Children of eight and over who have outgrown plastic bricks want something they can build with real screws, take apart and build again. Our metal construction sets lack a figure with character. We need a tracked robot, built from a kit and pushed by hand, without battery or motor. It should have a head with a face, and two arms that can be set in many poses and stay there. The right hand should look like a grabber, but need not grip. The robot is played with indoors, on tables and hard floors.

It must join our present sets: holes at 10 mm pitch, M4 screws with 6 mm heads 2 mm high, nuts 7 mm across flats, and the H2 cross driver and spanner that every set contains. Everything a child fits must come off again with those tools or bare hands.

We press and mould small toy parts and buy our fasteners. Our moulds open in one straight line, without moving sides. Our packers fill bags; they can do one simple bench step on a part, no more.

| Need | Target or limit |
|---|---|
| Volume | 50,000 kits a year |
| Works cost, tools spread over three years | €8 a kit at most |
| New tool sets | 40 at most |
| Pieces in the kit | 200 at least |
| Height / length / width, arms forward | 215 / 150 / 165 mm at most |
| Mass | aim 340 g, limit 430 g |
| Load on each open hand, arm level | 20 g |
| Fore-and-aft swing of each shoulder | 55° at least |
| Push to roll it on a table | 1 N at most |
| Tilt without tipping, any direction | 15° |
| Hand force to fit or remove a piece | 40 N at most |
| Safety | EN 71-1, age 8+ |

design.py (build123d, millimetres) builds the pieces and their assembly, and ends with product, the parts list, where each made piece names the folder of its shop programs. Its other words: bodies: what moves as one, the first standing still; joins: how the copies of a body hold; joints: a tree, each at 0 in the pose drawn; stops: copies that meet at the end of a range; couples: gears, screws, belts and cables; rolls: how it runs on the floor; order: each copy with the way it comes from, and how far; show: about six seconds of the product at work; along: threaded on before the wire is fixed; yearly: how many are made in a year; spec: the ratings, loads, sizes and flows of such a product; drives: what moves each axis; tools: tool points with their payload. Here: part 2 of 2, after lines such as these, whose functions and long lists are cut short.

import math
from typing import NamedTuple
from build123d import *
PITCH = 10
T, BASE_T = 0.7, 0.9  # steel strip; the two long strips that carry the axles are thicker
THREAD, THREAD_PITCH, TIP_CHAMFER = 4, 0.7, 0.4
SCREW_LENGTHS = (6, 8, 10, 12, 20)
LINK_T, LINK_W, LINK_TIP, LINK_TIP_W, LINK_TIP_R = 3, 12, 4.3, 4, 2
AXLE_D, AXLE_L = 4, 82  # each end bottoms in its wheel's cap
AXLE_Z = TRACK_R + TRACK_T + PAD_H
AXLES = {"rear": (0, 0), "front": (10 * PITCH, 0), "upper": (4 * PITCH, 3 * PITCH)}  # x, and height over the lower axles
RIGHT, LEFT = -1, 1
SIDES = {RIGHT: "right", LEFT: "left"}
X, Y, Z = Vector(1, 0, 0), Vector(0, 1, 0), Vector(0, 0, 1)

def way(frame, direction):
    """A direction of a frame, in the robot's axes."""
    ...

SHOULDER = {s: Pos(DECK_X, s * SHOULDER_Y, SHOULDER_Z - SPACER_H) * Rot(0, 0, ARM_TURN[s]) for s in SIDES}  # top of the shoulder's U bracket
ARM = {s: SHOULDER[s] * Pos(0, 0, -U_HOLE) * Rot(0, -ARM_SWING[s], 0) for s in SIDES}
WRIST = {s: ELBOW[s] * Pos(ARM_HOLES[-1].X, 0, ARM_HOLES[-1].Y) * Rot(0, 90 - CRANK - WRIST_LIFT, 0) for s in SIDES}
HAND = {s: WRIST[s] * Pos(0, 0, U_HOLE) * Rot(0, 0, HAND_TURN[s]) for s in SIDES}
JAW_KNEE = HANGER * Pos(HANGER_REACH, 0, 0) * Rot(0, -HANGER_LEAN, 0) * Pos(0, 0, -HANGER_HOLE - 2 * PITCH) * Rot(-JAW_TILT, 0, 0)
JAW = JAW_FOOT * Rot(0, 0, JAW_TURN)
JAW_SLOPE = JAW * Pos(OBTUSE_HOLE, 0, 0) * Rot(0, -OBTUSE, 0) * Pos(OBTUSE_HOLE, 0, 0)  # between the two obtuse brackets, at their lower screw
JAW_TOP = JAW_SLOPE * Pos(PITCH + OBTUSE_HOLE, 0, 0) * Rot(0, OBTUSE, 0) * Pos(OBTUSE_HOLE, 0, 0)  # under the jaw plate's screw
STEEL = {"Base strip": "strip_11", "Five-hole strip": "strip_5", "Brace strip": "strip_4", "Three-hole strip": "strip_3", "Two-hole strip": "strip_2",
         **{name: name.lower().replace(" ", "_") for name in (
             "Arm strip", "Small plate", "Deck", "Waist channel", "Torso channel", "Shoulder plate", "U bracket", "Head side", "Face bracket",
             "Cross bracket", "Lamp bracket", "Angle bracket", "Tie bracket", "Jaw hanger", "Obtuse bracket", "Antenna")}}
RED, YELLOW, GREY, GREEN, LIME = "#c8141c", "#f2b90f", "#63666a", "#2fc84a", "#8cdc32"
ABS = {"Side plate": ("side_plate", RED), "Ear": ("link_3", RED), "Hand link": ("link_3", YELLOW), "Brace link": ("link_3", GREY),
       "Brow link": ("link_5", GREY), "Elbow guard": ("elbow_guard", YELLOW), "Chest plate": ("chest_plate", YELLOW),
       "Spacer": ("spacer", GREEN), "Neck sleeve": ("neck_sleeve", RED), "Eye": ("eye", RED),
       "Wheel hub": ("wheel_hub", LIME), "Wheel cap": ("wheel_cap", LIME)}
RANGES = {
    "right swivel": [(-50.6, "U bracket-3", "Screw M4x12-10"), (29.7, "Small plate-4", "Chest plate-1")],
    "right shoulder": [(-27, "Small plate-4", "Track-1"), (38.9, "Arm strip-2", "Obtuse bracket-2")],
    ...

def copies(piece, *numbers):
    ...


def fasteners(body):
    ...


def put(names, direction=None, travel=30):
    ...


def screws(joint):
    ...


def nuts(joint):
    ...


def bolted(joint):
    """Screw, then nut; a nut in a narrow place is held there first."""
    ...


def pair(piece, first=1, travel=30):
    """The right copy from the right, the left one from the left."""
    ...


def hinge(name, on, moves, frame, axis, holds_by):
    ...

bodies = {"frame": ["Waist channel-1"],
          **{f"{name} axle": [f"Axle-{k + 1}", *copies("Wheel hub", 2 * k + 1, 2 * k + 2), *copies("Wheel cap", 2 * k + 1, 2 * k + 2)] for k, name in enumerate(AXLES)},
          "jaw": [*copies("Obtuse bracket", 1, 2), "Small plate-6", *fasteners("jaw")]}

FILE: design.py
joints = [{"name": f"{name} axle", "type": "hinge", "on": "frame", "moves": f"{name} axle", "at": [x, 0, AXLE_Z + z], "axis": Y} for name, (x, z) in AXLES.items()]
arm_steps = []
for k, (s, n) in enumerate(SIDES.items()):
    outer, inner = copies("Arm strip", 2 * k + 1, 2 * k + 2)
    shoulder_u, wrist_u, palm, finger = f"U bracket-{k + 3}", f"U bracket-{k + 5}", f"Small plate-{k + 4}", f"Hand link-{k + 1}"
    guard, outward = ["Elbow guard-1"] if s == LEFT else [], way(SHOULDER[s], s * Y)
    bodies[f"{n} bracket"] = [shoulder_u, *(["Jaw hanger-1", "Angle bracket-3"] if s == RIGHT else []), *fasteners(f"{n} bracket")]
    bodies[f"{n} arm"] = [outer, inner, *guard, *fasteners(f"{n} arm")]
    bodies[f"{n} wrist"] = [wrist_u, *fasteners(f"{n} wrist")]
    bodies[f"{n} hand"] = [palm, finger, *fasteners(f"{n} hand")]
    joints += [hinge(f"{n} swivel", "frame", f"{n} bracket", SHOULDER[s], Z, [shoulder_u, f"Spacer-{k + 10}"]),
               hinge(f"{n} shoulder", f"{n} bracket", f"{n} arm", ARM[s], -Y, [outer, shoulder_u]),
               hinge(f"{n} wrist", f"{n} arm", f"{n} wrist", WRIST[s], -Y, [wrist_u, outer]),
               hinge(f"{n} hand", f"{n} wrist", f"{n} hand", HAND[s], Z, [palm, wrist_u])]
    # Each arm is built aside on its shoulder plate, the hanger's nut first while the U is empty. It goes on, and comes off, by two screws that lie open.
    arm_steps += [
        {"group": f"{n} arm", "steps": [
            put(wrist_u), put(palm, way(HAND[s], Z)), *bolted(f"{n} hand"), put(finger, way(HAND[s], Z)), *bolted(f"{n} finger"),
            put(outer, outward), *([put(guard, outward), *bolted("guard")] if guard else []), put(inner, -outward), *bolted(f"{n} wrist")]},
        {"group": f"{n} shoulder", "steps": [
            put(f"Shoulder plate-{k + 1}"), *screws(f"{n} hanger"), put(f"Spacer-{k + 10}", -Z), put(shoulder_u, -Z),
            *([put("@jaw", -Z, 50)] if s == RIGHT else []), *nuts(f"{n} hanger"),
            put(f"Spacer-{k + 12}", Z), put(f"Shoulder cap-{k + 1}", Z), *bolted(f"{n} cap"),
            put(f"@{n} arm", -Z, 50), *bolted(f"{n} pivot")]},
        put(f"@{n} shoulder", s * Y, 45), *bolted(f"{n} shoulder")]
joints.append(hinge("jaw", "right bracket", "jaw", JAW, Z, ["Obtuse bracket-1", "Angle bracket-3"]))

order = [
    put("Waist channel-1"), put("Cross bracket-1", X), *bolted("cross"), put("Lamp bracket-1", X), *bolted("lamp"), put("Lamp stud-1", X),
    *pair("Side plate"), *bolted("side"), *pair("Brace link"), *bolted("link"), *pair("Brace strip"), *bolted("knee"),
    *pair("Base strip"), *pair("Tie bracket"), *pair("Tie bracket", 3), *bolted("base"),
    put("Three-hole strip-1", -X), put("Three-hole strip-2", X), *bolted("tie"),
    put(copies("Axle", 1, 2, 3), Y, AXLE_L), *pair("Washer"),
    *[step for n, s in enumerate([*SIDES] * len(AXLES), 1) for step in (
        {"group": f"wheel {n}", "steps": [put(f"Wheel hub-{n}"), put(f"Wheel cap-{n}", s * Y)]}, put(f"@wheel {n}", s * Y))],
    {"put": copies("Track", 1, 2), "in_place": "wound"},  # each endless band is stretched over its three wheels
    {"group": "deck", "steps": [put("Deck-1"), put(copies("Washer", 3, 4, 5, 6), Z), put(copies("Small plate", 2, 3), Z), *bolted("deck")]},
    *[{"group": f"neck post {n}", "steps": [put(f"U bracket-{n}"), put(f"Neck sleeve-{n}", -X)]} for n in (1, 2)],
    # The head lies upside down, and its two long screws are the pilots on which posts, deck and brackets are threaded one by one.
    {"group": "head and deck", "steps": [
        put("Five-hole strip-1"), put("Two-hole strip-1", Z), *bolted("chin"), put("Three-hole strip-3", Z), *bolted("mouth"),
        put(copies("Head side", 1, 2), Z), *bolted("head floor"), *screws("neck"),
        put("@neck post 1", -Z), put("@neck post 2", -Z), put("@deck", -Z), put(copies("Angle bracket", 1, 2), -Z), *nuts("neck")]},
    {"group": "chest", "steps": [put("Chest plate-1"), *screws("chest"), *[put(spacer, -X) for spacer in copies("Spacer", *range(3, 10))]]},
    {"group": "torso", "steps": [
        put("Torso channel-1"), put("@head and deck", Z), *bolted("angle"), put("@chest", X), put("Small plate-1", -X), *nuts("chest")]},
    put(copies("Spacer", 1, 2), Z), put("@torso", Z, 40), *bolted("waist"),
    {"group": "face", "steps": [put("Face bracket-1"), put(copies("Eye", 1, 2), X), *bolted("eye")]},
    put("@face", X), *pair("Ear"), *bolted("ear"),
    {"group": "brow", "steps": [
        put("Two-hole strip-2"), put("Antenna-2", -Z), put("Antenna-1", -Z), *bolted("antenna"), put("Brow link-1", Z), *bolted("brow")]},
    put("@brow", X), *bolted("head top"),
    {"group": "jaw tip", "steps": [
        put("Obtuse bracket-1"), put("Obtuse bracket-2", way(JAW_SLOPE, -Z)), *bolted("jaw low"), *bolted("jaw high"),
        put("Small plate-6", way(JAW_TOP, Z)), *bolted("jaw plate")]},
    {"group": "jaw", "steps": [
        put("Jaw hanger-1"), put("Angle bracket-3", way(JAW_KNEE, -X)), *bolted("jaw knee"), put("@jaw tip", way(JAW, X)), *bolted("jaw foot")]},
    *arm_steps,
]

product = {
    "name": "Metal construction tracked robot (toy kit)",
    "yearly": 50000,
    "pieces": {
        **{name: {"folder": folder, "material": "steel DC01", "finish": "nickel"} for name, folder in STEEL.items()},
        "Shoulder cap": {"folder": "shoulder_cap", "material": "steel DC01", "finish": "#d22a28 paint"},
        **{name: {"folder": folder, "material": "ABS", "finish": f"{colour} plastic"} for name, (folder, colour) in ABS.items()},
        "Lamp stud": {"folder": "lamp_stud", "material": "TPE", "finish": f"{YELLOW} plastic"},
        "Track": {"folder": "track", "material": "TPE", "finish": "black rubber"},
        "Axle": {"folder": "axle", "material": "cold-heading steel C10C", "finish": "nickel"},
        **{f"Screw M4x{n}": {"bought": f"small pan head screw M4x{n}, cross recess H2, class 4.8", "material": "steel", "finish": "zinc steel",
                             "threads": [{"male": True, "d": THREAD, "pitch": THREAD_PITCH, "from": [0, 0, -THREAD_PITCH], "to": [0, 0, -n]}]} for n in SCREW_LENGTHS},
        "Nut": {"bought": "ISO4035 M4", "finish": "zinc steel"},
        "Washer": {"bought": "ISO7089 M4", "finish": "zinc steel"},
    },
    "bodies": bodies,
    "joints": joints,
    "stops": [{"joint": name, "at": at, "between": meeting} for name, ends in RANGES.items() for at, *meeting in ends],
    "joins": [*[[f"Axle-{(n + 1) // 2}", f"Wheel hub-{n}", "snap"] for n in range(1, 7)],
              *[[f"Wheel hub-{n}", f"Wheel cap-{n}", "glue"] for n in range(1, 7)],
              ["Lamp stud-1", "Lamp bracket-1", "snap"]],
    "couples": [{"follows": "front axle", "drive": "rear axle", "between": ["Wheel cap-3", "Wheel cap-1"], "belt": "Track-1"},
                {"follows": "upper axle", "drive": "rear axle", "between": ["Wheel cap-6", "Wheel cap-2"], "belt": "Track-2"}],
    "rolls": {"along": X, "wheels": [["rear axle", "Wheel cap-1"], ["front axle", "Wheel cap-3"]]},
    "drives": [],
    "tools": [{"on": f"Hand link-{k + 1}", "at": (HAND[s] * Pos(PITCH, 0, T + LINK_T)).position, "payload_kg": 0.02} for k, s in enumerate(SIDES)],
    "spec": {"grams": 340, "use": "toy"},
    "order": order,
    "show": [
        {"move": {"roll": 70, "right swivel": -35, "left swivel": 35, "left shoulder": 40}, "seconds": 1.5},
        {"move": {"right shoulder": -12, "right hand": 12, "jaw": -40, "left wrist": -60, "left hand": 40}, "seconds": 0.8},
        {"move": {"right swivel": 0, "jaw": 0, "left swivel": -10, "left wrist": 0, "left hand": -30}, "seconds": 0.8},
        {"move": {"right shoulder": 38}, "seconds": 0.8},
        {"move": {"roll": 0, "right swivel": -20, "left swivel": 0, "left shoulder": -25, "left hand": 0}, "seconds": 1.5},
        {"move": {"right shoulder": 0, "right wrist": -45, "right hand": -25, "left shoulder": 0}, "seconds": 0.8},
        {"move": {"right swivel": 0, "right wrist": 0, "right hand": 0}, "seconds": 0.6},
    ],
}
